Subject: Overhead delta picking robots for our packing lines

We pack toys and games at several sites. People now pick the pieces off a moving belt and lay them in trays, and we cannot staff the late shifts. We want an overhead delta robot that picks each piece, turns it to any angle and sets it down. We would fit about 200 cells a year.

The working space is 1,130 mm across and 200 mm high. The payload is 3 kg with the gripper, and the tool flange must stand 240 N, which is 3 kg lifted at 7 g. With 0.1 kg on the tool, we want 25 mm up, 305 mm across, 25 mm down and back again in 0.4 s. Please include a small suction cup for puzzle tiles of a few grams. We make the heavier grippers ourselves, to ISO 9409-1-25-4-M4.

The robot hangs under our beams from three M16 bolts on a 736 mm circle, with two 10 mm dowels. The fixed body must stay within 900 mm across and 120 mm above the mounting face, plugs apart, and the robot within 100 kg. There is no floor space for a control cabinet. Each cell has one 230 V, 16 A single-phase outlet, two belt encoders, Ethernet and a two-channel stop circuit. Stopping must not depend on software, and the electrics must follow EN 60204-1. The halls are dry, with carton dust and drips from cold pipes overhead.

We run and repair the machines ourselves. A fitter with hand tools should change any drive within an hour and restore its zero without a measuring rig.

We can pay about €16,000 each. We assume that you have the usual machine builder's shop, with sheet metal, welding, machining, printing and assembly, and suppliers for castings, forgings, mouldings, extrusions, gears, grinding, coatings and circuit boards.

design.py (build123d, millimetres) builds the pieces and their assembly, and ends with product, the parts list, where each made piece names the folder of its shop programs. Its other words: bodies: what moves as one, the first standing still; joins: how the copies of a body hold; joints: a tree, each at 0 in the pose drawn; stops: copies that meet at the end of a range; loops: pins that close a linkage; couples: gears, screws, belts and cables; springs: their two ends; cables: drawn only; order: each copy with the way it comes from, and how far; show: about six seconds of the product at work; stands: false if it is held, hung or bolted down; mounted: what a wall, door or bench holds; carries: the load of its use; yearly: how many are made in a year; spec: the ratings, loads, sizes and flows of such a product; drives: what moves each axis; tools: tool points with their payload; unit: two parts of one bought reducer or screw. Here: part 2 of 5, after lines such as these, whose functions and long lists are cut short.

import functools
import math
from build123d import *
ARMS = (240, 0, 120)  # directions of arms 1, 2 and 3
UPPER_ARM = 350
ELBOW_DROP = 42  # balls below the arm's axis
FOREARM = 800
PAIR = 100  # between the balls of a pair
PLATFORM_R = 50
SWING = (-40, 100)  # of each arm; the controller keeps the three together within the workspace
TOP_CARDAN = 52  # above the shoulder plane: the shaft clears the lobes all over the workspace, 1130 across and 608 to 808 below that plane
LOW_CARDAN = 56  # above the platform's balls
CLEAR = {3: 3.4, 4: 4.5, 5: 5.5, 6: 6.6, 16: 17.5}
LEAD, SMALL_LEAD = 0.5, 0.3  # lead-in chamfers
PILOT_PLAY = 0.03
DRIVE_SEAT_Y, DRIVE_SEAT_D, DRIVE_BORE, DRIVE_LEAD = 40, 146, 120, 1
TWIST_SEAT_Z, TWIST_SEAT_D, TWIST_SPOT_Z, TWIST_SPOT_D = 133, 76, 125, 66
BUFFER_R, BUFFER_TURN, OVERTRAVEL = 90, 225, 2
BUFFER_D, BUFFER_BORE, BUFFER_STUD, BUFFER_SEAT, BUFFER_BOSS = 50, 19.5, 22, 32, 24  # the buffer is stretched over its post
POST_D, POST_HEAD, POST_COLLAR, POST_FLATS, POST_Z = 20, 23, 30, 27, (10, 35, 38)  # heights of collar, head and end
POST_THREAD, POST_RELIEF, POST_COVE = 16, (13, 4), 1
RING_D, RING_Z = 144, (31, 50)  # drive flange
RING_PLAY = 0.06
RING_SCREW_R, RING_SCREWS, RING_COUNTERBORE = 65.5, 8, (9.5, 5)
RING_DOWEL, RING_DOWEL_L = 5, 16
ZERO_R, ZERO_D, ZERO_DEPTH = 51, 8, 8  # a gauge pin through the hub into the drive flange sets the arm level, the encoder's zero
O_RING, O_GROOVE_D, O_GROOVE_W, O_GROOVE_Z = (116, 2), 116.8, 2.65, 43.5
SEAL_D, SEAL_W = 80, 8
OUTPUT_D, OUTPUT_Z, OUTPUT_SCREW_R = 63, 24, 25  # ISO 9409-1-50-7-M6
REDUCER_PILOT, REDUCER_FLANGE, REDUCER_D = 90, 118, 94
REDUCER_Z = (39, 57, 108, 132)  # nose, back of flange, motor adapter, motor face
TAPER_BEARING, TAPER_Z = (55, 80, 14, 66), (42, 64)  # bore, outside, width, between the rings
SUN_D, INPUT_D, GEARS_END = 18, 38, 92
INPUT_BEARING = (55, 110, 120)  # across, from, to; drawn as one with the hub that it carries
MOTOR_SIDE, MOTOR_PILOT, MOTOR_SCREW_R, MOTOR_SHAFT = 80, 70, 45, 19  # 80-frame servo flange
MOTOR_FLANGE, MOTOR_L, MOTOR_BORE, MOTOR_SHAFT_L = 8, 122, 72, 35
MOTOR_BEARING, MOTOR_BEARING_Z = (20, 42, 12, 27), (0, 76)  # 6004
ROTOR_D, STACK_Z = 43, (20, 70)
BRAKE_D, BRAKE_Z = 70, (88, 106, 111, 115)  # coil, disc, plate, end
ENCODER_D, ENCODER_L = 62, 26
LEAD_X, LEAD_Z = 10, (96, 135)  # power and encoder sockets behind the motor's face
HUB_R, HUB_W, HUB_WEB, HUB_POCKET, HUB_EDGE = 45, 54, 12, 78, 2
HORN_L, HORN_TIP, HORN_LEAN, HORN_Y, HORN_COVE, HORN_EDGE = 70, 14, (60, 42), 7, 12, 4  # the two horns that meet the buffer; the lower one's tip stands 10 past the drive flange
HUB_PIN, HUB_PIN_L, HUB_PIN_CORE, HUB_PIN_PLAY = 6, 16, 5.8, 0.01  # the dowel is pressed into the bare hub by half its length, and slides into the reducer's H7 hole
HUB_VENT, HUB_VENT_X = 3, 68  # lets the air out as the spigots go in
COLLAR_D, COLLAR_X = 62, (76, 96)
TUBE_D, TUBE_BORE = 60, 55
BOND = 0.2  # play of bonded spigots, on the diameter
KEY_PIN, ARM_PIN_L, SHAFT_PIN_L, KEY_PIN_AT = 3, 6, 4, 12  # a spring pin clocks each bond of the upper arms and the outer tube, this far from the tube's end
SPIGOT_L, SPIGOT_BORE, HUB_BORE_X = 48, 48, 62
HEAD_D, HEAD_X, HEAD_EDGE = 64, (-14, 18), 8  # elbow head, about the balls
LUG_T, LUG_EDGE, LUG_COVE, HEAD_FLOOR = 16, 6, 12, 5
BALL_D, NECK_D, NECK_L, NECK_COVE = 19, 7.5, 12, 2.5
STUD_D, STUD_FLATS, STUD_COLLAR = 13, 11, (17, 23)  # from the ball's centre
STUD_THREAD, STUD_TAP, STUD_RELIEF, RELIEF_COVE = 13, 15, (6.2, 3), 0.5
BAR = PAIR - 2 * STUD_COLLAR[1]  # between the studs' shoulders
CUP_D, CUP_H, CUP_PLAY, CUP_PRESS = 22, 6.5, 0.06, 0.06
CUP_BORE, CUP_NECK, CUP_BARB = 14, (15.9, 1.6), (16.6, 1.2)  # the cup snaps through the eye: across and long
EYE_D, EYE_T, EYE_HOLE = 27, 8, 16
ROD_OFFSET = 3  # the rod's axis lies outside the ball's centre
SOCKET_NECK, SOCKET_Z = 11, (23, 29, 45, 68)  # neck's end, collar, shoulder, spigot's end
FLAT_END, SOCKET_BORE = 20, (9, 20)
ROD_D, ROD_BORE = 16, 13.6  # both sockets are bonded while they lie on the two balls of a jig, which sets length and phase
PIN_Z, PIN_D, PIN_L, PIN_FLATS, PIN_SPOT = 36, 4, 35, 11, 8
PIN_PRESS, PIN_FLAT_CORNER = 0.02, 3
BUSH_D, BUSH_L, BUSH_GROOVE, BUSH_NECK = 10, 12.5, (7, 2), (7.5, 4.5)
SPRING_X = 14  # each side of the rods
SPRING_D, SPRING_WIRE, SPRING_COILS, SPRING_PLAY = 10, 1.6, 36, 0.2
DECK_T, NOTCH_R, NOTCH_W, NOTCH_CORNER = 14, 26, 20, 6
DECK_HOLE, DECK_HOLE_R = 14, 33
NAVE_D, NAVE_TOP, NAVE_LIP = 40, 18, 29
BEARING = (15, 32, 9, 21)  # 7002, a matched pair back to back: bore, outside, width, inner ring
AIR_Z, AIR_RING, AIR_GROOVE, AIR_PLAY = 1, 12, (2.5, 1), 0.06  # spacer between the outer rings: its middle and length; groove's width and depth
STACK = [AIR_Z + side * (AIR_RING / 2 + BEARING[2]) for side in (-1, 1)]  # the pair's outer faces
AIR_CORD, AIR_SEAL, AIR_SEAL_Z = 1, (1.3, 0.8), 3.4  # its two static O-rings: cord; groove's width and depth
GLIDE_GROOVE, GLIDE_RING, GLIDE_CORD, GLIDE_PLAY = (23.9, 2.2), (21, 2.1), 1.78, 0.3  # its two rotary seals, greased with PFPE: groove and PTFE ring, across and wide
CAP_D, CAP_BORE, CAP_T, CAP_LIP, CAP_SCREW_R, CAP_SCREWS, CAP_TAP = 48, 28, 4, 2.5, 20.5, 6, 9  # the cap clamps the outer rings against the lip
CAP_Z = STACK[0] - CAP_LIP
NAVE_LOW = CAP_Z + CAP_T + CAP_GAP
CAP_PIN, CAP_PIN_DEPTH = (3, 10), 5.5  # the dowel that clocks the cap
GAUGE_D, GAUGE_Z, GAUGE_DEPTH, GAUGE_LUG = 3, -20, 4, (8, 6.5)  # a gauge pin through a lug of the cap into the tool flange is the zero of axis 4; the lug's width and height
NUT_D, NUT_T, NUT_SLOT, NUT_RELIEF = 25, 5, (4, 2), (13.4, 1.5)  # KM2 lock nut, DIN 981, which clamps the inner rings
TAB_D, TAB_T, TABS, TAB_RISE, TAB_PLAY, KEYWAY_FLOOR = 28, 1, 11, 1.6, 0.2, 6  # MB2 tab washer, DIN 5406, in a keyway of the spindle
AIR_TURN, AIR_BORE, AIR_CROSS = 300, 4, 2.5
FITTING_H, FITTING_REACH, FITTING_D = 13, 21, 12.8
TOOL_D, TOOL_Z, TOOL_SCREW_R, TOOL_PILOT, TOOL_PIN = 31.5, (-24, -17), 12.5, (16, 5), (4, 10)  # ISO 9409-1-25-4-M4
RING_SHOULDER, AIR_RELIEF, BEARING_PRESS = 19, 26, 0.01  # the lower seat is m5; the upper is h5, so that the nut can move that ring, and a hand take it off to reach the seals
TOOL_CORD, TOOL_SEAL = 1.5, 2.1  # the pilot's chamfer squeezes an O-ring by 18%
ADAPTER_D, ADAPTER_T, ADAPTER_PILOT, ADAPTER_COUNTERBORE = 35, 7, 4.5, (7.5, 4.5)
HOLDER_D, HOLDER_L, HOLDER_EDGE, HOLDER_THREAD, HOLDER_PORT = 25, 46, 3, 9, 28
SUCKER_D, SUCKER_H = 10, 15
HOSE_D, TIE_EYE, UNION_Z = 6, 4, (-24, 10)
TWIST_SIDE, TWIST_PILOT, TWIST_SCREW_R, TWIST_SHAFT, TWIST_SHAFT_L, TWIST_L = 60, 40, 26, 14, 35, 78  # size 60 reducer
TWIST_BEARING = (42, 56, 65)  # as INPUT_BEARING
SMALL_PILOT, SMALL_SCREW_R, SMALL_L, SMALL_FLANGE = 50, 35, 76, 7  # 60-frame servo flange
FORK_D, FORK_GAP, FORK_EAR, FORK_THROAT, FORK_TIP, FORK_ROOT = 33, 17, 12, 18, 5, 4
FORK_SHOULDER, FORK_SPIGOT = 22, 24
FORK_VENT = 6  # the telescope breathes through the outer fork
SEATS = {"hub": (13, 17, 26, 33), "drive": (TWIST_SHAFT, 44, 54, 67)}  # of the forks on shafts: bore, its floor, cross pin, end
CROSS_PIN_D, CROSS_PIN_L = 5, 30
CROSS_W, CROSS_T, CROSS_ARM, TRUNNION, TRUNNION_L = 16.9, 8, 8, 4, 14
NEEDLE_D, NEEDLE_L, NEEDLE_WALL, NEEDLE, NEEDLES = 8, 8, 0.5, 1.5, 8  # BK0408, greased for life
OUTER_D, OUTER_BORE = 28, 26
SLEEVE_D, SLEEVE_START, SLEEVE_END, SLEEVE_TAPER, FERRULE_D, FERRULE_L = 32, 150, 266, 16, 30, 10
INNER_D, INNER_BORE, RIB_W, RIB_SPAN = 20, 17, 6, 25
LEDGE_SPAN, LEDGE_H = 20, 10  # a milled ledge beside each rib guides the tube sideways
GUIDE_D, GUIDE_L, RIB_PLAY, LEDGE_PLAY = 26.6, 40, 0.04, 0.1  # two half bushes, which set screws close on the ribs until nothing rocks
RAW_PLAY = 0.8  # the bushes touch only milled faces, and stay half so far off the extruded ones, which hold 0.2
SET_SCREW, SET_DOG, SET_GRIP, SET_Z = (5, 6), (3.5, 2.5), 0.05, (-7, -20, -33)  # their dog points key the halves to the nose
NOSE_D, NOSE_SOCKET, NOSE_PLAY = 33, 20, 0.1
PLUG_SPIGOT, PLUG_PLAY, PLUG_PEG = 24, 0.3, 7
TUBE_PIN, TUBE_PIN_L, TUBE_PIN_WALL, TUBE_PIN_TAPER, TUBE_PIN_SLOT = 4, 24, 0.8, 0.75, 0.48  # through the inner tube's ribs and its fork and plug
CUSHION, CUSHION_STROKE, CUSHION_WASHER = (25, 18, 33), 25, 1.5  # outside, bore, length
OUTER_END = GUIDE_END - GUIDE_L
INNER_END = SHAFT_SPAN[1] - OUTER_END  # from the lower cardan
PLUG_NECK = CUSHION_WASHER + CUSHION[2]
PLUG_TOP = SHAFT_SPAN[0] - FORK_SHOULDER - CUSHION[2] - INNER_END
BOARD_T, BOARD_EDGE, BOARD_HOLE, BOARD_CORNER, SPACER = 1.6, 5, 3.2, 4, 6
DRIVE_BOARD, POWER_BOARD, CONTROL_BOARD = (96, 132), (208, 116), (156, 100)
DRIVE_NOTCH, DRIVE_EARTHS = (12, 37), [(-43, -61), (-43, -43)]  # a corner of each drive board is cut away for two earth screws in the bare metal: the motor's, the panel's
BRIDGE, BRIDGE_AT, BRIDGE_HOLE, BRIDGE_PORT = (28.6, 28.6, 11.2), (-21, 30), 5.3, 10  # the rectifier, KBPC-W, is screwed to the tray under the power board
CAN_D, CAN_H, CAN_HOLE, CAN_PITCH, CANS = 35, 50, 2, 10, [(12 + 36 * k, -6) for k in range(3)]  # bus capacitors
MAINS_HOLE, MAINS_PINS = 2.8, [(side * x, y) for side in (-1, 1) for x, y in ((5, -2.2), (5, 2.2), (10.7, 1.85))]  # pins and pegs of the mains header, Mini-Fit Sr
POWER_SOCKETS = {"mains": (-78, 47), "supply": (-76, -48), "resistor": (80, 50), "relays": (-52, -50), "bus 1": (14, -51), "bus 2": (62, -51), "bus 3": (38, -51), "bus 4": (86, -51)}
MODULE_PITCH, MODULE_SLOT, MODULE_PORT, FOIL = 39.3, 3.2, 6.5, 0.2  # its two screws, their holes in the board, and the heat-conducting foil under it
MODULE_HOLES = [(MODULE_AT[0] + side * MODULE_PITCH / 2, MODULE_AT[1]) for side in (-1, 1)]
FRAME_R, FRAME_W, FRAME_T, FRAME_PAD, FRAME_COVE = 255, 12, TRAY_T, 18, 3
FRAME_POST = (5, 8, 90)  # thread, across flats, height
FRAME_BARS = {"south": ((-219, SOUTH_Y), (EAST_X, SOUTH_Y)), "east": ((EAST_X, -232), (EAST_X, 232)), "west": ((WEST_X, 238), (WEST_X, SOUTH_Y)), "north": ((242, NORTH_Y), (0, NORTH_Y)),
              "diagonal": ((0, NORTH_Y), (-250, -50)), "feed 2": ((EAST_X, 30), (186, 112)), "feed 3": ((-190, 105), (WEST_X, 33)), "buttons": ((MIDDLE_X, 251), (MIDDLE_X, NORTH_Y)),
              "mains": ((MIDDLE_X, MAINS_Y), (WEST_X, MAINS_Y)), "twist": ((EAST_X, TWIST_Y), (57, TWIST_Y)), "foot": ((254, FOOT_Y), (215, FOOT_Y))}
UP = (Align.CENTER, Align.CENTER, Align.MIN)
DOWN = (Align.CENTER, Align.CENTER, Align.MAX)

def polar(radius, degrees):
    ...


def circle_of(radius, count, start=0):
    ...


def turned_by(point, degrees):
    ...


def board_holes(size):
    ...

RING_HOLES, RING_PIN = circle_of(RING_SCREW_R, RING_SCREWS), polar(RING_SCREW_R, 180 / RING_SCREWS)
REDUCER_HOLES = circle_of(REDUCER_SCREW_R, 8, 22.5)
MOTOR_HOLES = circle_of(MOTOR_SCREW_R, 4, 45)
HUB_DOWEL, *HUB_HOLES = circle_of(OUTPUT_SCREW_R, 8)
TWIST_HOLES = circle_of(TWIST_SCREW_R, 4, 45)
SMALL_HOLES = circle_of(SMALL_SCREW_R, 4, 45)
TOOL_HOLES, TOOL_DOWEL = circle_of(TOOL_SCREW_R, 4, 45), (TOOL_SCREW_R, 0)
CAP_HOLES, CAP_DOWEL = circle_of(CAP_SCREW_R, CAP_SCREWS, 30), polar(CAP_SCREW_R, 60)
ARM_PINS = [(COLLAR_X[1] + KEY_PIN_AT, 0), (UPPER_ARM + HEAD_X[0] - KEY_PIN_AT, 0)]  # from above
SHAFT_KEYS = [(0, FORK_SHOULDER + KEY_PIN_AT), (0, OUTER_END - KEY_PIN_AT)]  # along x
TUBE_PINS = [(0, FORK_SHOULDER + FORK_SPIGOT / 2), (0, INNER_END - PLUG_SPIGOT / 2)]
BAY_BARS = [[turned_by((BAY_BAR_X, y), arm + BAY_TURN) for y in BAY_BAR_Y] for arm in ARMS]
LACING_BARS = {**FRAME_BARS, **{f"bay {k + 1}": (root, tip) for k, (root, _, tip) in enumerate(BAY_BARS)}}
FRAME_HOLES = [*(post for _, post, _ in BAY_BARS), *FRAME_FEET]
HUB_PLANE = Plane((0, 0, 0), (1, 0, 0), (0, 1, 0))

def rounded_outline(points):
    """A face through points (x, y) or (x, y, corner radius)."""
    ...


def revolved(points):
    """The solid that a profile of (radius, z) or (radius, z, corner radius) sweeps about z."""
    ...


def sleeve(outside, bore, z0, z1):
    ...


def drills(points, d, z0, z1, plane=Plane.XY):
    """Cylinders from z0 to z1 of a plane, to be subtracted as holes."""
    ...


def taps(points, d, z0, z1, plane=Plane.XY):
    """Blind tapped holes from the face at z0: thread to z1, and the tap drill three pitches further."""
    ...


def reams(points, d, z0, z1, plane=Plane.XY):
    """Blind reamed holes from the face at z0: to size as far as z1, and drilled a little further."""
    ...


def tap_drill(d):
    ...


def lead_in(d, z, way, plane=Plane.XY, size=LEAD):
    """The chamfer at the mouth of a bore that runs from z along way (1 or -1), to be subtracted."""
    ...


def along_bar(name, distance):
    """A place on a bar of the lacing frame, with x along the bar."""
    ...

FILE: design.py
def make_lacing_frame():
    tips = [*(tip for _, _, tip in BAY_BARS), FRAME_BARS["twist"][1], FRAME_BARS["north"][1]]
    with BuildPart() as frame:
        with BuildSketch() as outline:
            Circle(FRAME_R + FRAME_W / 2)
            Circle(FRAME_R - FRAME_W / 2, mode=Mode.SUBTRACT)
            for name, ends in LACING_BARS.items():
                with Locations(along_bar(name, 0)):
                    Rectangle(math.dist(*ends), FRAME_W, align=(Align.MIN, Align.CENTER))
            with Locations(*FRAME_HOLES, *tips):
                Circle(FRAME_PAD / 2)
            fillet([corner for edge in outline.edges().filter_by(GeomType.LINE) for corner in edge.vertices()], FRAME_COVE)
            with Locations(*FRAME_HOLES):
                Circle(CLEAR[FRAME_POST[0]] / 2, mode=Mode.SUBTRACT)
        extrude(amount=FRAME_T)
    return frame.part


# ---------------------------------------------------------------- upper arms and forearms

def flange_profiles():
    """The drive flange's outside and bore, from the housing's side to the arm's."""
    (front, back), rim, spigot, groove = RING_Z, RING_D / 2, (DRIVE_BORE - RING_PLAY) / 2, O_GROOVE_D / 2
    pilot, seal, step = REDUCER_PILOT / 2, SEAL_D / 2, REDUCER_Z[0] - LEAD
    outside = [(spigot - LEAD, back), (spigot, back - LEAD), (spigot, O_GROOVE_Z + O_GROOVE_W), (groove, O_GROOVE_Z + O_GROOVE_W), (groove, O_GROOVE_Z),
               (spigot, O_GROOVE_Z), (spigot, DRIVE_SEAT_Y), (rim, DRIVE_SEAT_Y), (rim, front + LEAD), (rim - LEAD, front)]
    return outside, [(pilot + LEAD, back), (pilot, back - LEAD), (pilot, step), (seal, step), (seal, front + LEAD), (seal + LEAD, front)]


def make_drive_flange():
    outside, bore = flange_profiles()
    with BuildPart() as flange:
        revolve(Plane.XZ * rounded_outline(outside + bore[::-1]), Axis.Z)
        add(drills(RING_HOLES, CLEAR[5], RING_Z[0], DRIVE_SEAT_Y) + taps(REDUCER_HOLES, 5, RING_Z[1], RING_Z[1] - 11), mode=Mode.SUBTRACT)
        add(drills(RING_HOLES, RING_COUNTERBORE[0], RING_Z[0], RING_Z[0] + RING_COUNTERBORE[1]), mode=Mode.SUBTRACT)
        add(drills([RING_PIN], RING_DOWEL + PILOT_PLAY, RING_Z[0], DRIVE_SEAT_Y) + reams([(ZERO_R, 0)], ZERO_D, RING_Z[0], RING_Z[0] + ZERO_DEPTH), mode=Mode.SUBTRACT)
    return flange.part


def post_profile():
    """A stop post, from the tip of its stud to its head."""
    (collar, head, end), (relief, relief_l), stud, rim, post = POST_Z, POST_RELIEF, POST_THREAD / 2, POST_COLLAR / 2, POST_D / 2
    return [(stud - 1.5, -BUFFER_STUD), (stud, 1.5 - BUFFER_STUD), (stud, -relief_l), (relief / 2, -relief_l, POST_COVE), (relief / 2, 0, POST_COVE), (rim, 0), (rim, collar),
            (post, collar, POST_COVE), (post, head, POST_COVE), (POST_HEAD / 2, head), (POST_HEAD / 2, end - 1.5), (post, end)]


def make_stop_post():
    with BuildPart() as post:
        revolve(Plane.XZ * rounded_outline([(0, -BUFFER_STUD), *post_profile(), (0, POST_Z[2])]), Axis.Z)
        with Locations(*[(0, side * (POST_FLATS + POST_COLLAR) / 2, 0) for side in (-1, 1)]):
            Box(POST_COLLAR, POST_COLLAR, POST_Z[0], align=UP, mode=Mode.SUBTRACT)  # spanner flats
    return post.part


def hub_tangent():
    """Where the flank of the hub's neck meets its drum."""
    neck = Vector(COLLAR_X[0], COLLAR_D / 2 + 1)
    return polar(HUB_R, math.degrees(math.atan2(neck.Y, neck.X) + math.acos(HUB_R / neck.length))), (neck.X, neck.Y)


def horn_outline():
    """The hub with both horns, in HUB_PLANE. Each horn's face is a tangent to the drum, and its back leans away to the neck's flank."""
    (x, z), neck = hub_tangent()
    slant, sides = math.degrees(math.acos((HUB_R + BUFFER_D / 2) / BUFFER_R)), []
    for side, limit, lean in zip((-1, 1), SWING, HORN_LEAN):
        facing = BUFFER_TURN - limit + side * (slant - OVERTRAVEL)
        root, tip, back = (turned_by(point, facing) for point in ((HUB_R, 0), (HUB_R, -side * HORN_L), (HUB_R - HORN_TIP, -side * HORN_L)))
        foot = Axis(back, polar(1, facing + side * (90 + lean))).intersect(Axis((x, side * z), (neck[0] - x, side * (neck[1] - z))))
        sides.append([root, tip, back, (foot.X, foot.Y), (neck[0], side * neck[1])])
    upper, lower = sides
    with BuildSketch(mode=Mode.PRIVATE) as outline:
        with BuildLine():
            Polyline(*upper, *lower[::-1])
            ThreePointArc(lower[0], (-HUB_R, 0), upper[0])
        make_face()
        for points in sides:
            for corner, radius in zip(points[1:], (HORN_EDGE, HORN_EDGE, HORN_COVE)):
                fillet(outline.vertices().sort_by_distance(corner)[0], radius)
    return outline.sketch_local.face()


def make_arm_hub():
    (x, z), (neck_x, neck_z) = hub_tangent()
    axis, end, horns = HUB_PLANE, COLLAR_X[1] + SPIGOT_L, horn_outline()
    with BuildPart() as hub:
        with BuildSketch(Plane.XZ):
            with BuildLine():
                Polyline((x, -z), (neck_x, -neck_z), (neck_x, neck_z), (x, z))
                ThreePointArc((x, z), (-HUB_R, 0), (x, -z))
            make_face()
        extrude(amount=HUB_W / 2, both=True)
        extrude(axis.offset(HORN_Y) * horns, HUB_W / 2 - HORN_Y, dir=axis.z_dir)
        fillet([e for e in hub.edges() if abs((e @ 0.5).Y) > HUB_W / 2 - 1 and (e @ 0.5).X < neck_x - 1], HUB_EDGE)
        add(drills([(0, 0)], COLLAR_D, *COLLAR_X, Plane.YZ))
        add(drills([(0, 0)], TUBE_BORE - BOND, COLLAR_X[1], end, Plane.YZ))
        chamfer(hub.edges().sort_by(Axis.X)[-1], LEAD)
        add(drills([(0, 0)], SPIGOT_BORE, HUB_BORE_X, end, Plane.YZ), mode=Mode.SUBTRACT)
        add(drills([(0, 0)], OUTPUT_D, OUTPUT_Z, HUB_W / 2, axis) + drills([(0, 0)], HUB_POCKET, -HUB_W / 2, OUTPUT_Z - HUB_WEB, axis), mode=Mode.SUBTRACT)
        add(lead_in(OUTPUT_D, HUB_W / 2, -1, axis), mode=Mode.SUBTRACT)
        add(drills(HUB_HOLES, CLEAR[6], 0, OUTPUT_Z, axis) + drills([HUB_DOWEL], HUB_PIN_CORE, 0, OUTPUT_Z, axis), mode=Mode.SUBTRACT)
        add(drills([HUB_DOWEL], HUB_PIN - PIN_PRESS, OUTPUT_Z - HUB_PIN_L / 2, OUTPUT_Z, axis), mode=Mode.SUBTRACT)
        add(drills([(ZERO_R, 0)], ZERO_D, -HUB_W / 2, HUB_W / 2, axis) + drills([(HUB_VENT_X, 0)], HUB_VENT, 0, HUB_W / 2, axis), mode=Mode.SUBTRACT)
        add(drills(ARM_PINS[:1], KEY_PIN, 0, TUBE_D / 2), mode=Mode.SUBTRACT)
    return hub.part


def elbow_blank():
    """The head with its lug."""
    with BuildPart() as head:
        Box(LUG_T, BAR, ELBOW_DROP + LUG_T / 2, align=DOWN)
        fillet(head.edges().filter_by(Axis.Y).group_by(Axis.Z)[0], LUG_EDGE)
        add(drills([(0, 0)], HEAD_D, *HEAD_X, Plane.YZ))
        fillet(head.edges().sort_by(Axis.X)[-1], HEAD_EDGE)
        fillet([e for e in head.edges().filter_by(Axis.X) if abs(abs(e.center().Y) - BAR / 2) < 1e-3 and e.center().Z > -HEAD_D / 2], LUG_COVE)
    return head.part


def make_elbow_head():
    blank, end, studs = elbow_blank(), HEAD_X[0] - SPIGOT_L, Plane((0, 0, -ELBOW_DROP), (1, 0, 0), (0, 1, 0))
    with BuildPart() as head:
        add(blank)
        add(drills([(0, 0)], TUBE_BORE - BOND, end, HEAD_X[0], Plane.YZ))
        chamfer(head.edges().sort_by(Axis.X)[0], LEAD)
        add(drills([(0, 0)], SPIGOT_BORE, end, HEAD_X[1] - HEAD_FLOOR, Plane.YZ) + drills([(0, 0)], tap_drill(8), -BAR / 2, BAR / 2, studs), mode=Mode.SUBTRACT)
        for side in (-1, 1):
            add(drills([(0, 0)], 8, side * BAR / 2, side * (BAR / 2 - STUD_TAP), studs), mode=Mode.SUBTRACT)
        add(drills([(HEAD_X[0] - KEY_PIN_AT, 0)], KEY_PIN, 0, TUBE_D / 2), mode=Mode.SUBTRACT)
    return head.part


def stud_shank():
    """The ball stud from the tip of its thread to the ball."""
    (cone, shoulder), (relief, relief_l), tip = STUD_COLLAR, STUD_RELIEF, STUD_COLLAR[1] + STUD_THREAD
    return [(3, tip), (4, tip - 1), (4, shoulder + relief_l), (relief / 2, shoulder + relief_l), (relief / 2, shoulder), (STUD_D / 2, shoulder),
            (STUD_D / 2, cone), (NECK_D / 2, NECK_L), (NECK_D / 2, math.sqrt(BALL_D ** 2 - NECK_D ** 2) / 2)]


def ball_ended(shank, d):
    """A shank that ends in a ball about the origin."""
    with BuildPart() as blank:
        with BuildSketch(Plane.XZ):
            with BuildLine():
                Polyline((0, -d / 2), (0, shank[0][1]), *shank)
                ThreePointArc(shank[-1], (d / 2, 0), (0, -d / 2))
            make_face()
            fillet(vertices().sort_by_distance(shank[-1])[0], NECK_COVE)
        revolve(axis=Axis.Z)
    return blank.part


def make_ball_stud():
    blank = ball_ended(stud_shank(), BALL_D)
    with BuildPart() as stud:
        add(blank)
        fillet([e for e in stud.edges().filter_by(GeomType.CIRCLE) if abs(2 * e.radius - STUD_RELIEF[0]) < 1e-3], RELIEF_COVE)
        with Locations(*[(side * (STUD_FLATS + STUD_D) / 2, 0, NECK_L) for side in (-1, 1)]):
            Box(STUD_D, STUD_D, STUD_COLLAR[1], align=UP, mode=Mode.SUBTRACT)  # spanner flats
    return stud.part


def socket_shank():
    (neck, collar, shoulder, end), spigot = SOCKET_Z, (ROD_BORE - BOND) / 2
    return [(spigot - LEAD, end), (spigot, end - LEAD), (spigot, shoulder), (ROD_D / 2, shoulder), (ROD_D / 2, collar),
            (SOCKET_NECK / 2, neck), (SOCKET_NECK / 2, math.sqrt(EYE_D ** 2 - SOCKET_NECK ** 2) / 2)]


def make_socket():
    """The ball's centre is the origin, the rod leaves along +z, and the cup opens toward -y."""
    blank, eye = ball_ended(socket_shank(), EYE_D), Plane((0, 0, 0), (1, 0, 0), (0, 1, 0))
    with BuildPart() as socket:
        with Locations((0, ROD_OFFSET, 0)):
            add(blank)
        with Locations((0, -EYE_D / 2, FLAT_END), (0, EYE_T + EYE_D / 2, FLAT_END)):
            Box(2 * EYE_D, EYE_D, 2 * EYE_D, align=DOWN, mode=Mode.SUBTRACT)
        add(drills([(0, 0)], CUP_D, 0, CUP_H, eye) + drills([(0, ROD_OFFSET)], SOCKET_BORE[0], SOCKET_Z[3] - SOCKET_BORE[1], SOCKET_Z[3]), mode=Mode.SUBTRACT)
        add(lead_in(CUP_D, 0, 1, eye, SMALL_LEAD), mode=Mode.SUBTRACT)
        add(drills([(0, 0)], EYE_HOLE, 0, EYE_T, eye) + drills([(0, PIN_Z)], PIN_D, -ROD_D, ROD_D, Plane.YZ), mode=Mode.SUBTRACT)
        for side in (-1, 1):  # flats for the spring bushes
            with BuildSketch(eye):
                with Locations((side * (PIN_FLATS + ROD_D) / 2, -PIN_Z)):
                    RectangleRounded(ROD_D, PIN_SPOT + 2 * PIN_FLAT_CORNER, PIN_FLAT_CORNER)
            extrude(amount=ROD_D, both=True, mode=Mode.SUBTRACT)
    return socket.part


def make_socket_cup():
    ball, outside, neck = BALL_D / 2 + CUP_PLAY, (CUP_D + CUP_PRESS) / 2, CUP_H + CUP_NECK[1]
    with BuildPart() as cup:
        Cylinder(outside, CUP_H, align=UP)
        chamfer(cup.edges().sort_by(Axis.Z)[-1], LEAD)
        Cylinder(CUP_NECK[0] / 2, neck, align=UP)
        with Locations((0, 0, neck)):
            Cylinder(CUP_BARB[0] / 2, CUP_BARB[1], align=UP)
        chamfer(cup.edges().sort_by(Axis.Z)[-1], LEAD)
        Sphere(ball, mode=Mode.SUBTRACT)
        Cylinder(CUP_BORE / 2, CUP_D, mode=Mode.SUBTRACT)
    return cup.part


def bush_profile():
    (groove, width), (neck, neck_l), middle = BUSH_GROOVE, BUSH_NECK, SPRING_X - PIN_FLATS / 2
    return [(neck / 2, 0), (neck / 2, neck_l), (BUSH_D / 2, neck_l), (BUSH_D / 2, middle - width / 2), (groove / 2, middle - width / 2),
            (groove / 2, middle + width / 2), (BUSH_D / 2, middle + width / 2), (BUSH_D / 2, BUSH_L)]

def make_spring_bush():
    bore = PIN_D / 2
    with BuildPart() as bush:
        revolve(Plane.XZ * rounded_outline([(bore, 0), *bush_profile(), (bore, BUSH_L)]), Axis.Z)
    return bush.part


# ---------------------------------------------------------------- platform and tool

def deck_outline():
    near, far = PLATFORM_R - DECK_T / 2, PLATFORM_R + DECK_T / 2
    third = [(near, -BAR / 2), (far, -BAR / 2), (far, BAR / 2), (near, BAR / 2), *[(*turned_by((NOTCH_R, side * NOTCH_W / 2), 60), NOTCH_CORNER) for side in (-1, 1)]]
    return [(*turned_by(p[:2], arm), *p[2:]) for arm in sorted(ARMS) for p in third]


def make_platform():
    low = NAVE_LOW
    port = Plane((*polar(NOTCH_R, AIR_TURN), AIR_Z), z_dir=(*polar(1, AIR_TURN), 0))
    with BuildPart() as platform:
        extrude(rounded_outline(deck_outline()), DECK_T / 2, both=True)
        add(drills([(0, 0)], NAVE_D, 0, NAVE_TOP) + drills([(0, 0)], CAP_D, low, 0))
        add(drills([(0, 0)], NAVE_LIP, low, NAVE_TOP) + drills(circle_of(DECK_HOLE_R, 3), DECK_HOLE, low, NAVE_TOP), mode=Mode.SUBTRACT)
        add(drills([(0, 0)], BEARING[1], low, STACK[1]) + taps(CAP_HOLES, 3, low, low + CAP_TAP) + reams([CAP_DOWEL], CAP_PIN[0] - PIN_PRESS, low, low + CAP_PIN_DEPTH), mode=Mode.SUBTRACT)
        add(lead_in(BEARING[1], low, 1), mode=Mode.SUBTRACT)
        for arm in ARMS:
            bar = Plane((*polar(PLATFORM_R, arm), 0), z_dir=(*polar(1, arm + 90), 0))
            add(drills([(0, 0)], tap_drill(8), -BAR / 2, BAR / 2, bar), mode=Mode.SUBTRACT)
            for side in (-1, 1):
                add(drills([(0, 0)], 8, side * BAR / 2, side * (BAR / 2 - STUD_TAP), bar), mode=Mode.SUBTRACT)
        add(drills([(0, 0)], tap_drill(5), 0, -NOTCH_R, port), mode=Mode.SUBTRACT)  # vacuum port, M5
        add(drills([(0, 0)], 5, 0, -6, port), mode=Mode.SUBTRACT)
    return platform.part


def make_bearing_cap():
    """Centred on the lower bearing, which stands out of the platform."""
    top, seat = CAP_Z + CAP_T, BEARING[1] + AIR_PLAY
    with BuildPart() as cap:
        with BuildSketch(Plane.XY.offset(CAP_Z)):
            Circle(CAP_D / 2)
            Circle(CAP_BORE / 2, mode=Mode.SUBTRACT)
        extrude(amount=CAP_T)
        with BuildSketch(Plane.XY.offset(CAP_Z)):
            Circle(CAP_D / 2)
            with Locations((-TOOL_D / 2 - LEAD, 0)):
                Rectangle(CAP_D, GAUGE_LUG[0], align=(Align.MAX, Align.CENTER), mode=Mode.INTERSECT)
        extrude(amount=-GAUGE_LUG[1])
        add(drills([(0, 0)], seat, STACK[0], top) + drills(CAP_HOLES, CLEAR[3], CAP_Z, top) + drills([CAP_DOWEL], CAP_PIN[0] + PILOT_PLAY, CAP_Z, top), mode=Mode.SUBTRACT)
        add([lead_in(seat, top, -1, size=SMALL_LEAD), *drills([(0, GAUGE_Z)], GAUGE_D, -CAP_D, 0, Plane.YZ)], mode=Mode.SUBTRACT)
    return cap.part


def make_air_ring():
    """Spaces the outer rings of the two sealed bearings and leads the vacuum from the platform into the turning spindle."""
    (width, depth), outside, bore = AIR_GROOVE, BEARING[1] - AIR_PLAY, RING_SHOULDER + GLIDE_PLAY
    grooves = [sleeve(outside, outside - 2 * depth, -width / 2, width / 2)]
    for z in (-AIR_SEAL_Z, AIR_SEAL_Z):
        grooves += [sleeve(*across, z - w / 2, z + w / 2) for *across, w in ((outside, BEARING[1] - 2 * AIR_SEAL[1], AIR_SEAL[0]), (GLIDE_GROOVE[0], bore, GLIDE_GROOVE[1]))]
    with BuildPart() as ring:
        Cylinder(outside / 2, AIR_RING)
        Cylinder(bore / 2, AIR_RING, mode=Mode.SUBTRACT)
        Cylinder(bore / 2 + depth, width, mode=Mode.SUBTRACT)
        for side in (-1, 1):  # clear of the inner rings
            add(drills([(0, 0)], AIR_RELIEF, side * AIR_RING / 2, side * (AIR_RING / 2 - LEAD)), mode=Mode.SUBTRACT)
        add(grooves, mode=Mode.SUBTRACT)
        add(drills([(0, 0)], AIR_CROSS, 0, outside, Plane.YZ), mode=Mode.SUBTRACT)
    return ring.part


def make_inner_spacer():
    """Hardened, and ground where the seals run. Ground to length together with the air ring, so that the pair keeps the preload that it is sold with."""
    with BuildPart() as spacer:
        Cylinder(RING_SHOULDER / 2, AIR_RING)
        chamfer(spacer.edges().filter_by(GeomType.CIRCLE), LEAD)
        Cylinder((BEARING[0] + AIR_PLAY) / 2, AIR_RING, mode=Mode.SUBTRACT)
        Cylinder(BEARING[0] / 2 + AIR_SEAL[1], AIR_GROOVE[0], mode=Mode.SUBTRACT)
        add(drills([(0, 0)], AIR_CROSS, 0, RING_SHOULDER, Plane.YZ), mode=Mode.SUBTRACT)
    return spacer.part


def spindle_profile():
    """From the top down: the fork's seat, the lock nut's thread, the two bearings' seats and the tool flange."""
    (seat, _, _, fork_end), (relief, relief_l), (low, high) = SEATS["hub"], NUT_RELIEF, STACK
    top, shoulder, end, crest, journal = LOW_CARDAN - FORK_THROAT - 1, LOW_CARDAN - fork_end, seat / 2 - 0.01, BEARING[0] / 2, (BEARING[0] + BEARING_PRESS) / 2
    run_out, step = high - LEAD, low + BEARING[2]
    return [(end - LEAD, top), (end, top - LEAD), (end, shoulder), (crest - LEAD, shoulder), (crest, shoulder - LEAD), (crest, run_out), (relief / 2, run_out), (relief / 2, run_out - relief_l),
            (crest, run_out - relief_l), (crest, step + 1), (journal, step), (journal, low), (RING_SHOULDER / 2, low), (RING_SHOULDER / 2, TOOL_Z[1]), (TOOL_D / 2, TOOL_Z[1]), (TOOL_D / 2, TOOL_Z[0])]


def make_spindle():
    outside, (pilot, depth) = spindle_profile(), TOOL_PILOT
    with BuildPart() as spindle:
        revolve(Plane.XZ * rounded_outline([(0, outside[0][1]), *outside, (0, TOOL_Z[0])]), Axis.Z)
        add(drills([(0, 0)], pilot, TOOL_Z[0], TOOL_Z[0] + depth) + drills(TOOL_HOLES, 4, *TOOL_Z), mode=Mode.SUBTRACT)
        add(lead_in(pilot, TOOL_Z[0], 1, size=TOOL_SEAL), mode=Mode.SUBTRACT)
        add(drills([(0, 0)], AIR_BORE, TOOL_Z[0], AIR_Z + AIR_CROSS) + reams([(0, GAUGE_Z)], GAUGE_D, -TOOL_D / 2, GAUGE_DEPTH - TOOL_D / 2, Plane.YZ), mode=Mode.SUBTRACT)
        add(drills([(0, 0)], AIR_CROSS, 0, TOOL_D, Plane((0, 0, AIR_Z), z_dir=polar(1, AIR_TURN))) + drills([TOOL_DOWEL], TOOL_PIN[0] + PILOT_PLAY, *TOOL_Z), mode=Mode.SUBTRACT)
        add(drills([(0, LOW_CARDAN - SEATS["hub"][2])], CROSS_PIN_D, -TOOL_D, TOOL_D, Plane.XZ), mode=Mode.SUBTRACT)
        with BuildSketch(Plane.YZ.offset(KEYWAY_FLOOR)):
            SlotCenterPoint((0, LOW_CARDAN), (0, STACK[1]), NUT_SLOT[0])
        extrude(amount=BEARING[0], mode=Mode.SUBTRACT)
    return spindle.part


def make_tool_adapter():
    with BuildPart() as adapter:
        Cylinder(ADAPTER_D / 2, ADAPTER_T, align=DOWN)
        Cylinder((TOOL_PILOT[0] - PILOT_PLAY) / 2, ADAPTER_PILOT, align=UP)
        chamfer(adapter.edges().sort_by(Axis.Z)[-1], LEAD)
        add(drills([(0, 0)], 8, -ADAPTER_T, ADAPTER_PILOT) + drills(TOOL_HOLES, CLEAR[4], -ADAPTER_T, 0) + drills([TOOL_DOWEL], TOOL_PIN[0] - PIN_PRESS, -ADAPTER_T, 0), mode=Mode.SUBTRACT)
        add(drills(TOOL_HOLES, ADAPTER_COUNTERBORE[0], -ADAPTER_T, ADAPTER_COUNTERBORE[1] - ADAPTER_T), mode=Mode.SUBTRACT)
    return adapter.part


def holder_profile():
    relief = STUD_RELIEF[0] / 2
    return [(3, HOLDER_THREAD), (4, HOLDER_THREAD - 1), (4, 2), (relief, 2), (relief, 0), (HOLDER_D / 2, 0), (HOLDER_D / 2, -HOLDER_L, HOLDER_EDGE)]


def make_cup_holder():
    with BuildPart() as holder:
        revolve(Plane.XZ * rounded_outline([(0, HOLDER_THREAD), *holder_profile(), (0, -HOLDER_L)]), Axis.Z)
        add(drills([(0, 0)], AIR_BORE, -HOLDER_L, HOLDER_THREAD), mode=Mode.SUBTRACT)
        add(drills([(0, 0)], tap_drill(5), -HOLDER_L, HOLDER_PORT - HOLDER_L), mode=Mode.SUBTRACT)
        add(drills([(0, 0)], 5, -HOLDER_L, 7 - HOLDER_L), mode=Mode.SUBTRACT)
    return holder.part


# ---------------------------------------------------------------- telescopic shaft

def fork_profile(kind):
    """A fork's turned outside, from the end of its shank to the tips of its ears."""
    rim, tips = FORK_D / 2, (FORK_D / 2, -FORK_EAR / 2)
    if kind in SEATS:
        end = SEATS[kind][3]
        return [(rim - 2, end), (rim, end - 2), tips]
    end, spigot = FORK_SHOULDER + FORK_SPIGOT, (INNER_BORE - BOND) / 2
    if kind == "outer":
        return [(rim - LEAD, end), (rim, end - LEAD), tips]
    return [(spigot - LEAD, end), (spigot, end - LEAD), (spigot, FORK_SHOULDER), (rim, FORK_SHOULDER), tips]


def fork(kind, *holes):
    outside, tip, gap = fork_profile(kind), -FORK_EAR / 2, FORK_GAP / 2
    slot = rounded_outline([(-gap, 2 * tip), (gap, 2 * tip), (gap, FORK_THROAT, FORK_ROOT), (-gap, FORK_THROAT, FORK_ROOT)])
    flanks = rounded_outline([(-FORK_D, 2 * tip), (FORK_D, 2 * tip), (FORK_D, FORK_THROAT), (-tip, FORK_THROAT, FORK_ROOT), (-tip, tip, FORK_TIP),
                              (tip, tip, FORK_TIP), (tip, FORK_THROAT, FORK_ROOT), (-FORK_D, FORK_THROAT)])
    with BuildPart() as part:
        revolve(Plane.YZ * rounded_outline([(0, outside[0][1]), *outside, (0, tip)]), Axis.Z)
        extrude(Plane.XZ * slot, FORK_D, both=True, mode=Mode.SUBTRACT)
        extrude(Plane.YZ * flanks, FORK_D, both=True, mode=Mode.SUBTRACT)
        for hole in (*drills([(0, 0)], NEEDLE_D - PIN_PRESS, -FORK_D, FORK_D, Plane.YZ), *holes):  # R6 for the needle cups
            add(hole, mode=Mode.SUBTRACT)
    return part.part


def shaft_seat(kind):
    """The bore and the cross hole of a fork that is pinned to a shaft."""
    bore, floor, pin, end = SEATS[kind]
    return [*drills([(0, 0)], bore - 1, 0, end), *drills([(0, 0)], bore, floor, end), lead_in(bore, end, -1, size=SMALL_LEAD), *drills([(0, pin)], CROSS_PIN_D, -FORK_D, FORK_D, Plane.XZ)]


def make_hub_fork():
    return fork("hub", *shaft_seat("hub"))


def make_drive_fork():
    return fork("drive", *shaft_seat("drive"))


def make_outer_fork():
    """Bonded over the outer tube."""
    socket, end = OUTER_D + BOND, FORK_SHOULDER + FORK_SPIGOT
    return fork("outer", *drills([(0, 0)], socket, FORK_SHOULDER, end), lead_in(socket, end, -1), *drills([(0, 0)], FORK_VENT, FORK_THROAT, FORK_SHOULDER),
                *drills(SHAFT_KEYS[:1], KEY_PIN, 0, FORK_D, Plane.YZ))


def make_inner_fork():
    return fork("inner", *drills(TUBE_PINS[:1], TUBE_PIN, -FORK_D, FORK_D, Plane.YZ))


def cross_outline():
    return [turned_by((CROSS_W / 2, side * CROSS_ARM / 2), turn) for turn in range(0, 360, 90) for side in (-1, 1)]


def make_cardan_block():
    """With four hardened pins pressed in, it is the cardan's cross."""
    with BuildPart() as block:
        extrude(rounded_outline(cross_outline()), CROSS_T / 2, both=True)
        for plane in (Plane.YZ, Plane.XZ):
            for side in (-1, 1):
                add(drills([(0, 0)], TRUNNION - PIN_PRESS, 0, side * CROSS_W, plane), mode=Mode.SUBTRACT)
    return block.part


def make_inner_tube():
    """Extruded, with two ribs that carry the torque; their flanks and the ledges beside them are milled."""
    with BuildPart() as tube:
        with BuildSketch(Plane.XY.offset(FORK_SHOULDER)):
            Circle(INNER_D / 2)
            Rectangle(RIB_SPAN, RIB_W)
            Rectangle(LEDGE_SPAN, LEDGE_H)
            Circle(INNER_BORE / 2, mode=Mode.SUBTRACT)
        extrude(amount=INNER_END - FORK_SHOULDER)
        add(drills(TUBE_PINS, TUBE_PIN, -RIB_SPAN, RIB_SPAN, Plane.YZ), mode=Mode.SUBTRACT)
    return tube.part


def make_slide_nose():
    """Bonded over the outer tube."""
    end = -GUIDE_L - NOSE_SOCKET
    with BuildPart() as nose:
        Cylinder(NOSE_D / 2, -end, align=DOWN)
        chamfer(nose.edges().filter_by(GeomType.CIRCLE), LEAD)
        for d, mouth, inward in ((GUIDE_D + NOSE_PLAY, 0, -1), (OUTER_D + BOND, end, 1)):
            add(drills([(0, 0)], d, mouth, -GUIDE_L), mode=Mode.SUBTRACT)
            add(lead_in(d, mouth, inward), mode=Mode.SUBTRACT)
        add(drills([(0, z) for z in SET_Z], SET_SCREW[0], -NOSE_D, NOSE_D, Plane.XZ) + drills([(0, -GUIDE_L - KEY_PIN_AT)], KEY_PIN, 0, NOSE_D, Plane.YZ), mode=Mode.SUBTRACT)
    return nose.part


def make_slide_bush():
    """One half: its two flats bear on the flanks of the ribs, its slot on the ledges, and its end on the opening buffer. It slides out of the nose when it is worn."""
    with BuildPart() as bush:
        with BuildSketch():
            Circle(GUIDE_D / 2)
            Circle((INNER_D + RAW_PLAY) / 2, mode=Mode.SUBTRACT)
            Rectangle(LEDGE_SPAN + LEDGE_PLAY, LEDGE_H + RAW_PLAY, mode=Mode.SUBTRACT)
            with Locations((0, (RIB_W + RIB_PLAY) / 2)):
                Rectangle(2 * GUIDE_D, GUIDE_D, align=(Align.CENTER, Align.MIN), mode=Mode.INTERSECT)
        extrude(amount=-GUIDE_L)
        add(drills([(0, z) for z in SET_Z], SET_DOG[0] - SET_GRIP, -GUIDE_D, 0, Plane.XZ), mode=Mode.SUBTRACT)
    return bush.part


def plug_profile():
    """Spigot, the opening buffer's neck, head, and the closing buffer's peg."""
    spigot, neck, head, top = (INNER_BORE - BOND) / 2, (CUSHION[1] - BOND) / 2, (OUTER_BORE - PLUG_PLAY) / 2, PLUG_TOP
    return [(spigot - LEAD, -PLUG_SPIGOT), (spigot, LEAD - PLUG_SPIGOT), (spigot, 0), (neck, 0), (neck, PLUG_NECK), (head, PLUG_NECK),
            (head, top - 1), (head - 1, top), (neck, top), (neck, top + PLUG_PEG - LEAD), (neck - LEAD, top + PLUG_PEG)]


def make_guide_plug():
    """Runs in the outer tube, and carries the buffers for both ends of the slide. It is pinned and not bonded, so that they can be changed."""
    outside = plug_profile()
    with BuildPart() as plug:
        revolve(Plane.XZ * rounded_outline([(0, outside[0][1]), *outside, (0, outside[-1][1])]), Axis.Z)
        add(drills([(0, -PLUG_SPIGOT / 2)], TUBE_PIN, -INNER_D, INNER_D, Plane.YZ), mode=Mode.SUBTRACT)
    return plug.part


def make_ferrule():
    return sleeve(FERRULE_D, OUTER_D + BOND, 0, FERRULE_L)


# ---------------------------------------------------------------- circuit boards

def board_outline(size):
    with BuildSketch(mode=Mode.PRIVATE) as outline:
        Rectangle(*size)
        if size == DRIVE_BOARD:
            with Locations((-size[0] / 2, -size[1] / 2)):
                Rectangle(*DRIVE_NOTCH, align=Align.MIN, mode=Mode.SUBTRACT)
        fillet(outline.vertices(), BOARD_CORNER)
    return outline.sketch_local.face()


def bare_board(size, ports=(), port_d=0):
    with BuildPart() as board:
        extrude(board_outline(size), BOARD_T)
        add(drills(board_holes(size), BOARD_HOLE, 0, BOARD_T) + drills(ports, port_d, 0, BOARD_T), mode=Mode.SUBTRACT)
    return board.part


def make_drive_board():
    return bare_board(DRIVE_BOARD, MODULE_HOLES, MODULE_PORT)


def make_power_board():
    blank = bare_board(POWER_BOARD, [BRIDGE_AT], BRIDGE_PORT)
    with BuildPart() as board:
        add(blank)
        add(drills(MAINS_PINS, MAINS_HOLE, 0, BOARD_T, Plane(POWER_SOCKETS["mains"])), mode=Mode.SUBTRACT)
        add(drills([(x + side * CAN_PITCH / 2, y) for x, y in CANS for side in (-1, 1)], CAN_HOLE, 0, BOARD_T), mode=Mode.SUBTRACT)
    return board.part


def make_control_board():
    return bare_board(CONTROL_BOARD)


# ---------------------------------------------------------------- bought: carbon tubes, needle bearings and springs

def keyed_tube(outside, bore, z0, z1, holes, side=1):
    """A tube that is drilled in one set-up for the pins that clock its ends."""
    blank = sleeve(outside, bore, z0, z1)
    with BuildPart() as tube:
        add(blank)
        add(drills(holes, KEY_PIN, 0, side * outside, Plane.YZ), mode=Mode.SUBTRACT)
    return tube.part


def make_arm_tube():
    return keyed_tube(TUBE_D, TUBE_BORE, COLLAR_X[1], UPPER_ARM + HEAD_X[0], [at[::-1] for at in ARM_PINS], -1)


def make_forearm_rod():
    return sleeve(ROD_D, ROD_BORE, SOCKET_Z[2], FOREARM - SOCKET_Z[2])


def make_outer_tube():
    return keyed_tube(OUTER_D, OUTER_BORE, FORK_SHOULDER, OUTER_END, SHAFT_KEYS)


def make_shaft_sleeve():
    bore, rim = (OUTER_D + BOND) / 2, SLEEVE_D / 2
    return revolved([(bore, SLEEVE_START), (rim, SLEEVE_START), (rim, SLEEVE_END - SLEEVE_TAPER), (FERRULE_D / 2, SLEEVE_END), (bore, SLEEVE_END)])


def make_needle_cup():
    """It stands on its closed end."""
    with BuildPart() as cup:
        Cylinder(NEEDLE_D / 2, NEEDLE_L)
        fillet(cup.edges().filter_by(GeomType.CIRCLE), 0.8 * NEEDLE_WALL)
        Cylinder(NEEDLE_D / 2 - NEEDLE_WALL, NEEDLE_L - 2 * NEEDLE_WALL, mode=Mode.SUBTRACT)
        Cylinder(TRUNNION / 2 + 0.2 * NEEDLE, NEEDLE_L / 2, align=UP, mode=Mode.SUBTRACT)
    return Pos(0, 0, NEEDLE_L / 2) * cup.part


def make_needles():
    middle, room = (TRUNNION + NEEDLE) / 2, NEEDLE_L - 2 * NEEDLE_WALL
    with BuildPart() as needles:
        Cylinder(middle + 0.25 * NEEDLE, room - 0.2)  # the cage
        Cylinder(middle - 0.2 * NEEDLE, room, mode=Mode.SUBTRACT)
        with PolarLocations(middle, NEEDLES):
            Cylinder(NEEDLE / 2 - 0.01, room - 0.4 * NEEDLE - 0.6)
    return Pos(0, 0, NEEDLE_L / 2) * needles.part


def make_spring():
    """As fitted, at 79 N, with its open hooks round bushes at z = 0 and z = PAIR. The coils are drawn as rings"""
    eye, outside = (BUSH_GROOVE[0] + SPRING_PLAY + SPRING_WIRE) / 2, SPRING_D / 2
    start, steps = BUSH_GROOVE[0] + SPRING_WIRE, 2 * SPRING_COILS
    coils = [(outside - SPRING_WIRE / 2 * (1 - k % 2), start + (PAIR - 2 * start) * k / steps) for k in range(steps + 1)]
    with BuildPart() as spring:
        revolve(Plane.XZ * rounded_outline([(outside - SPRING_WIRE, start), *coils, (outside - SPRING_WIRE, PAIR - start)]), Axis.Z)
        with BuildSketch(Plane.YZ):
            with Locations((0, SPRING_PLAY / 2), (0, PAIR - SPRING_PLAY / 2)):
                Circle(eye + SPRING_WIRE / 2)
                Circle(eye - SPRING_WIRE / 2, mode=Mode.SUBTRACT)
            with Locations((0, PAIR / 2)):
                Rectangle(2 * SPRING_D, PAIR - 2, mode=Mode.SUBTRACT)
            with Locations(*[(eye - SPRING_PLAY / 2, z) for z in (start / 2 + 1.5, PAIR - start / 2 - 1.5)]):
                Rectangle(SPRING_WIRE, start + 1.5)
        extrude(amount=SPRING_WIRE / 2, both=True)
    return spring.part


# ---------------------------------------------------------------- bought: reducers and servo motors

def square_frame(side, z0, z1):
    """A motor's square section with its corners turned off."""
    with BuildPart() as frame:
        with BuildSketch(Plane.XY.offset(z0)):
            Rectangle(side, side)
            Circle(side * 2 / 3, mode=Mode.INTERSECT)
        extrude(amount=z1 - z0)
    return frame.part


def with_play(d, z0, z1):
    return d + 0.1, z0 - 0.05, z1 + 0.05


def make_reducer_case():
    (nose, back, adapter, face), (_, seat, width, _), pilot = REDUCER_Z, TAPER_BEARING, (REDUCER_PILOT - PILOT_PLAY) / 2
    outside = [(0, nose), (pilot - LEAD, nose), (pilot, nose + LEAD), (pilot, RING_Z[1]), (REDUCER_FLANGE / 2, RING_Z[1]), (REDUCER_FLANGE / 2, back),
               (REDUCER_D / 2, back), (REDUCER_D / 2, adapter), (0, adapter)]
    motor_adapter = square_frame(MOTOR_SIDE, adapter, face)
    with BuildPart() as case:
        revolve(Plane.XZ * rounded_outline(outside), Axis.Z)
        add(motor_adapter)
        for d, z0, z1 in ((seat - 6, nose, GEARS_END), (seat, TAPER_Z[0], TAPER_Z[0] + width), (seat, TAPER_Z[1], GEARS_END + 1), (INPUT_D + 0.1, nose, face), with_play(*INPUT_BEARING), (MOTOR_PILOT, face - 4, face)):
            add(drills([(0, 0)], d, z0, z1), mode=Mode.SUBTRACT)
        add(drills(REDUCER_HOLES, CLEAR[5], RING_Z[1], back) + drills(MOTOR_HOLES, 5, face - 14, face), mode=Mode.SUBTRACT)
    return case.part


def make_reducer_output():
    """Output flange and planet carrier."""
    journal, end = TAPER_BEARING[0] / 2, TAPER_Z[1] + TAPER_BEARING[2]
    flange = (OUTPUT_D - PILOT_PLAY) / 2
    with BuildPart() as output:
        revolve(Plane.XZ * rounded_outline([(0, OUTPUT_Z), (flange - LEAD, OUTPUT_Z), (flange, OUTPUT_Z + LEAD), (flange, TAPER_Z[0]), (journal, TAPER_Z[0]), (journal, end),
                                            (flange, end), (flange, end + 3), (0, end + 3)]), Axis.Z)
        planet = (TAPER_BEARING[1] - SUN_D) / 2
        add(drills(circle_of((SUN_D + planet) / 2, 3), planet - 1, end + 3, GEARS_END))
        add(drills([(0, 0)], OUTPUT_D / 2, OUTPUT_Z, OUTPUT_Z + 6) + drills(HUB_HOLES, 6, OUTPUT_Z, OUTPUT_Z + 12) + drills([HUB_DOWEL], HUB_PIN + HUB_PIN_PLAY, OUTPUT_Z, OUTPUT_Z + HUB_PIN_L / 2 + 1), mode=Mode.SUBTRACT)
    return output.part


def keyed(d, key, z0, z1):
    """A shaft end with its parallel key."""
    with BuildPart() as end:
        with BuildSketch(Plane.XY.offset(z0)):
            Circle(d / 2)
            Rectangle(d / 2 + 0.4 * key, key, align=(Align.MIN, Align.CENTER))
        extrude(amount=z1 - z0)
    return end.part


def make_reducer_input():
    """Sun wheel with the hub for the motor's shaft."""
    face = REDUCER_Z[3]
    bore = keyed(MOTOR_SHAFT, 6, face - MOTOR_SHAFT_L - 1, face)
    with BuildPart() as sun:
        for d, z0, z1 in ((SUN_D, GEARS_END - 10, GEARS_END + 1), (INPUT_D, GEARS_END + 1, face - 5), INPUT_BEARING):
            add(drills([(0, 0)], d, z0, z1))
        add(bore, mode=Mode.SUBTRACT)
    return sun.part


def lead_socket(x, half, z):
    """A motor's keyed socket with its plug, on the -y side; the lead leaves toward -z."""
    return Pos(x, -half + 14, z) * Box(16, 28, 16, align=(Align.CENTER, Align.MAX, Align.CENTER), mode=Mode.PRIVATE)


def make_motor_case():
    frame, (_, seat, width, _) = square_frame(MOTOR_SIDE, 0, MOTOR_L), MOTOR_BEARING
    with BuildPart() as case:
        add(frame)
        add(lead_socket(LEAD_X, MOTOR_SIDE / 2, LEAD_Z[0]))
        Cylinder((MOTOR_PILOT - PILOT_PLAY) / 2, 3, align=DOWN)
        add(drills(MOTOR_HOLES, 6, 0, MOTOR_FLANGE) + drills(circle_of(MOTOR_SCREW_R + 6, 4, 45), 24, MOTOR_FLANGE, MOTOR_L), mode=Mode.SUBTRACT)
        for d, z0, z1 in ((22, -3, MOTOR_L), (34, -1, 0), (seat, 0, BRAKE_Z[0]), (MOTOR_BORE, width + 2, MOTOR_BEARING_Z[1]), (MOTOR_BORE, BRAKE_Z[0], MOTOR_L - 4)):
            add(drills([(0, 0)], d, z0, z1), mode=Mode.SUBTRACT)
    return case.part


def stator(outside, bore, z0, z1):
    with BuildPart() as stack:
        with BuildSketch(Plane.XY.offset(z0)):
            Circle(outside / 2)
            Circle(bore / 2, mode=Mode.SUBTRACT)
            with PolarLocations(bore / 2, 12):
                Rectangle((outside - bore) * 0.6, 2, mode=Mode.SUBTRACT)
        extrude(amount=z1 - z0)
    return stack.part


def make_motor_stator():
    return stator(MOTOR_BORE, ROTOR_D + 1, *STACK_Z)


def make_motor_rotor():
    end, (journal, _, width, _) = keyed(MOTOR_SHAFT, 6, -MOTOR_SHAFT_L, -5), MOTOR_BEARING
    with BuildPart() as rotor:
        add(end)
        for d, z0, z1 in ((MOTOR_SHAFT, -5, 0), (journal, 0, BRAKE_Z[0]), (journal + 4, width, MOTOR_BEARING_Z[1]), (ROTOR_D, *STACK_Z), (12, BRAKE_Z[0], MOTOR_L + 3), (8, MOTOR_L, MOTOR_L + 8)):
            add(drills([(0, 0)], d, z0, z1))
    return rotor.part


def make_brake():
    coil, disc, plate, end = BRAKE_Z
    with BuildPart() as brake:
        revolve(Plane.XZ * rounded_outline([(17, coil), (BRAKE_D / 2, coil), (BRAKE_D / 2, end), (17, end), (17, plate), (BRAKE_D / 2 - 5, plate), (BRAKE_D / 2 - 5, disc), (17, disc)]), Axis.Z)
    return brake.part


def make_brake_disc():
    return sleeve(BRAKE_D - 14, 12, BRAKE_Z[1] + 0.3, BRAKE_Z[2] - 0.3)


def make_encoder():
    """The reading board on its carrier; z = 0 is the motor's back."""
    with BuildPart() as reader:
        Cylinder(22, 12, align=UP)
        Cylinder(19, 10, align=UP, mode=Mode.SUBTRACT)
    return reader.part


def make_encoder_disc():
    return sleeve(32, 8, 3, 8)


def make_encoder_cap():
    with BuildPart() as cap:
        Cylinder(ENCODER_D / 2, ENCODER_L, align=UP)
        fillet(cap.edges().sort_by(Axis.Z)[-1], 3)
        add(lead_socket(-LEAD_X, MOTOR_SIDE / 2, LEAD_Z[1] - MOTOR_L))
        Cylinder(ENCODER_D / 2 - 2, ENCODER_L - 2, align=UP, mode=Mode.SUBTRACT)
    return cap.part


def make_twist_reducer_case():
    adapter = square_frame(TWIST_SIDE, TWIST_L - 22, TWIST_L)
    with BuildPart() as case:
        Cylinder(TWIST_SIDE / 2 - 0.2, TWIST_L - 22, align=UP)
        Cylinder((TWIST_PILOT - PILOT_PLAY) / 2, 3, align=DOWN)
        add(adapter)
        for d, z0, z1 in ((17.06, -3, 18), (48, 18, 42), (28.1, 42, TWIST_L), with_play(*TWIST_BEARING), (SMALL_PILOT, TWIST_L - 4, TWIST_L)):
            add(drills([(0, 0)], d, z0, z1), mode=Mode.SUBTRACT)
        add(drills(TWIST_HOLES, 5, 0, 10) + drills(SMALL_HOLES, 4, TWIST_L - 12, TWIST_L), mode=Mode.SUBTRACT)
    return case.part


def make_twist_reducer_output():
    with BuildPart() as shaft:
        for d, z0, z1 in ((TWIST_SHAFT - 0.02, -TWIST_SHAFT_L, 0), (17, TOP_CARDAN + SEATS["drive"][3] - TWIST_SEAT_Z, 19), (44, 18.05, 41.95)):
            add(drills([(0, 0)], d, z0, z1))
        chamfer(shaft.edges().sort_by(Axis.Z)[0], LEAD)
        add(drills([(0, 0)], 7, 24, 42) + drills([(0, TOP_CARDAN + SEATS["drive"][2] - TWIST_SEAT_Z)], CROSS_PIN_D, -FORK_D, FORK_D, Plane.XZ), mode=Mode.SUBTRACT)
    return shaft.part


def make_twist_reducer_input():
    bore = keyed(TWIST_SHAFT, 5, TWIST_L - 31, TWIST_L)
    with BuildPart() as sun:
        for d, z0, z1 in ((6, 25, 43), (28, 43, TWIST_L - 5), TWIST_BEARING):
            add(drills([(0, 0)], d, z0, z1))
        add(bore, mode=Mode.SUBTRACT)
    return sun.part


def make_twist_motor_case():
    frame = square_frame(TWIST_SIDE, 0, SMALL_L)
    with BuildPart() as case:
        add(frame)
        Cylinder((SMALL_PILOT - PILOT_PLAY) / 2, 3, align=DOWN)
        Cylinder(SMALL_PILOT / 2 + 1, SMALL_L + 20, align=UP)
        for side in (-1, 1):
            add(lead_socket(side * LEAD_X, TWIST_SIDE / 2, SMALL_L - 8))
        add(drills(SMALL_HOLES, CLEAR[4], 0, SMALL_FLANGE) + drills(circle_of(SMALL_SCREW_R + 5, 4, 45), 20, SMALL_FLANGE, SMALL_L), mode=Mode.SUBTRACT)
        for d, z0, z1 in ((15.06, -3, 12), (54, 12, SMALL_L - 12), (12.06, 12, SMALL_L), (48, SMALL_L, SMALL_L + 18)):
            add(drills([(0, 0)], d, z0, z1), mode=Mode.SUBTRACT)
    return case.part


def make_twist_motor_stator():
    return stator(54, 31, 20, SMALL_L - 20)


def make_twist_motor_rotor():
    end = keyed(TWIST_SHAFT, 5, -30, -5)
    with BuildPart() as rotor:
        add(end)
        for d, z0, z1 in ((15, -5, 13), (18, 12.05, SMALL_L - 12.05), (30, 20, SMALL_L - 20), (12, 20, SMALL_L + 3), (8, SMALL_L, SMALL_L + 8)):
            add(drills([(0, 0)], d, z0, z1))
    return rotor.part


def inner_ring(bore, outside, width, between):
    """A rolling bearing is drawn as two plain rings"""
    return sleeve(between, bore, 0, width)


def outer_ring(bore, outside, width, between):
    return sleeve(outside, between + 0.1, 0, width)

def make_lip_seal():
    shaft, seat = OUTPUT_D / 2 - 0.3, SEAL_D / 2 + 0.1
    with BuildPart() as seal:
        revolve(Plane.XZ * rounded_outline([(shaft + 1, 0), (seat, 0), (seat, SEAL_W), (seat - 2, SEAL_W), (seat - 2, 2), (shaft + 2.5, 2), (shaft + 2, 6), (shaft, 6), (shaft, 5)]), Axis.Z)
    return seal.part


def o_ring(middle, cord):
    with BuildPart() as ring:
        Torus(middle / 2, cord / 2)
    return ring.part


def make_buffer():
    blank = sleeve(BUFFER_D, BUFFER_BORE, *POST_Z[:2])
    with BuildPart() as buffer:
        add(blank)
        chamfer(buffer.edges().filter_by(GeomType.CIRCLE), POST_COVE)
    return buffer.part


# ---------------------------------------------------------------- bought: vacuum parts

def hexagon(across, z0, z1):
    with BuildPart() as prism:
        with BuildSketch(Plane.XY.offset(z0)):
            RegularPolygon(across / 2, 6, major_radius=False)
        extrude(amount=z1 - z0)
    return prism.part


def make_air_elbow():
    head = hexagon(8, 0, 4)
    with BuildPart() as elbow:
        add(head)
        Cylinder(2.5, 4, align=DOWN)
        add(drills([(0, 0)], FITTING_D - 2, 4, FITTING_H))
        add(drills([(0, FITTING_H)], FITTING_D, -FITTING_D / 2, FITTING_REACH, Plane.YZ))
        add(drills([(0, FITTING_H)], HOSE_D + 0.2, -2, FITTING_REACH, Plane.YZ), mode=Mode.SUBTRACT)
        add(drills([(0, 0)], 2.5, -4, FITTING_H), mode=Mode.SUBTRACT)
    return elbow.part


def make_bulkhead_union():
    head = hexagon(17, 0, 5)
    with BuildPart() as union:
        add(head)
        add(drills([(0, 0)], 14, *UNION_Z))
        add(drills([(0, 0)], HOSE_D + 0.2, *UNION_Z), mode=Mode.SUBTRACT)
    return union.part


def make_cup_fitting():
    head = hexagon(8, -3, 0)
    with BuildPart() as fitting:
        add(head)
        Cylinder(2.5, 4.5, align=UP)
        Cylinder(2, 6.5, align=DOWN)
        Cylinder(1, 20, mode=Mode.SUBTRACT)
    return fitting.part


def make_suction_cup():
    outside = [(3, -3), (3, -6.5), (SUCKER_D / 2 - 0.4, -9), (SUCKER_D / 2 - 0.4, -9.5), (4.2, -12), (SUCKER_D / 2, -SUCKER_H)]
    with BuildPart() as cup:
        revolve(Plane.XZ * rounded_outline(outside + [(r - 1, z) for r, z in outside[::-1]]), Axis.Z)
    return cup.part


def hose_tie(d):
    """Two loops: round a tube of that diameter, and round the hose beside it on +y."""
    with BuildPart() as tie:
        with BuildSketch():
            for size, mode in ((1, Mode.ADD), (0, Mode.SUBTRACT)):
                Circle(d / 2 + size, mode=mode)
                with Locations((0, d / 2 + TIE_EYE)):
                    Circle(HOSE_D / 2 + size, mode=mode)
        extrude(amount=2, both=True)
    return tie.part
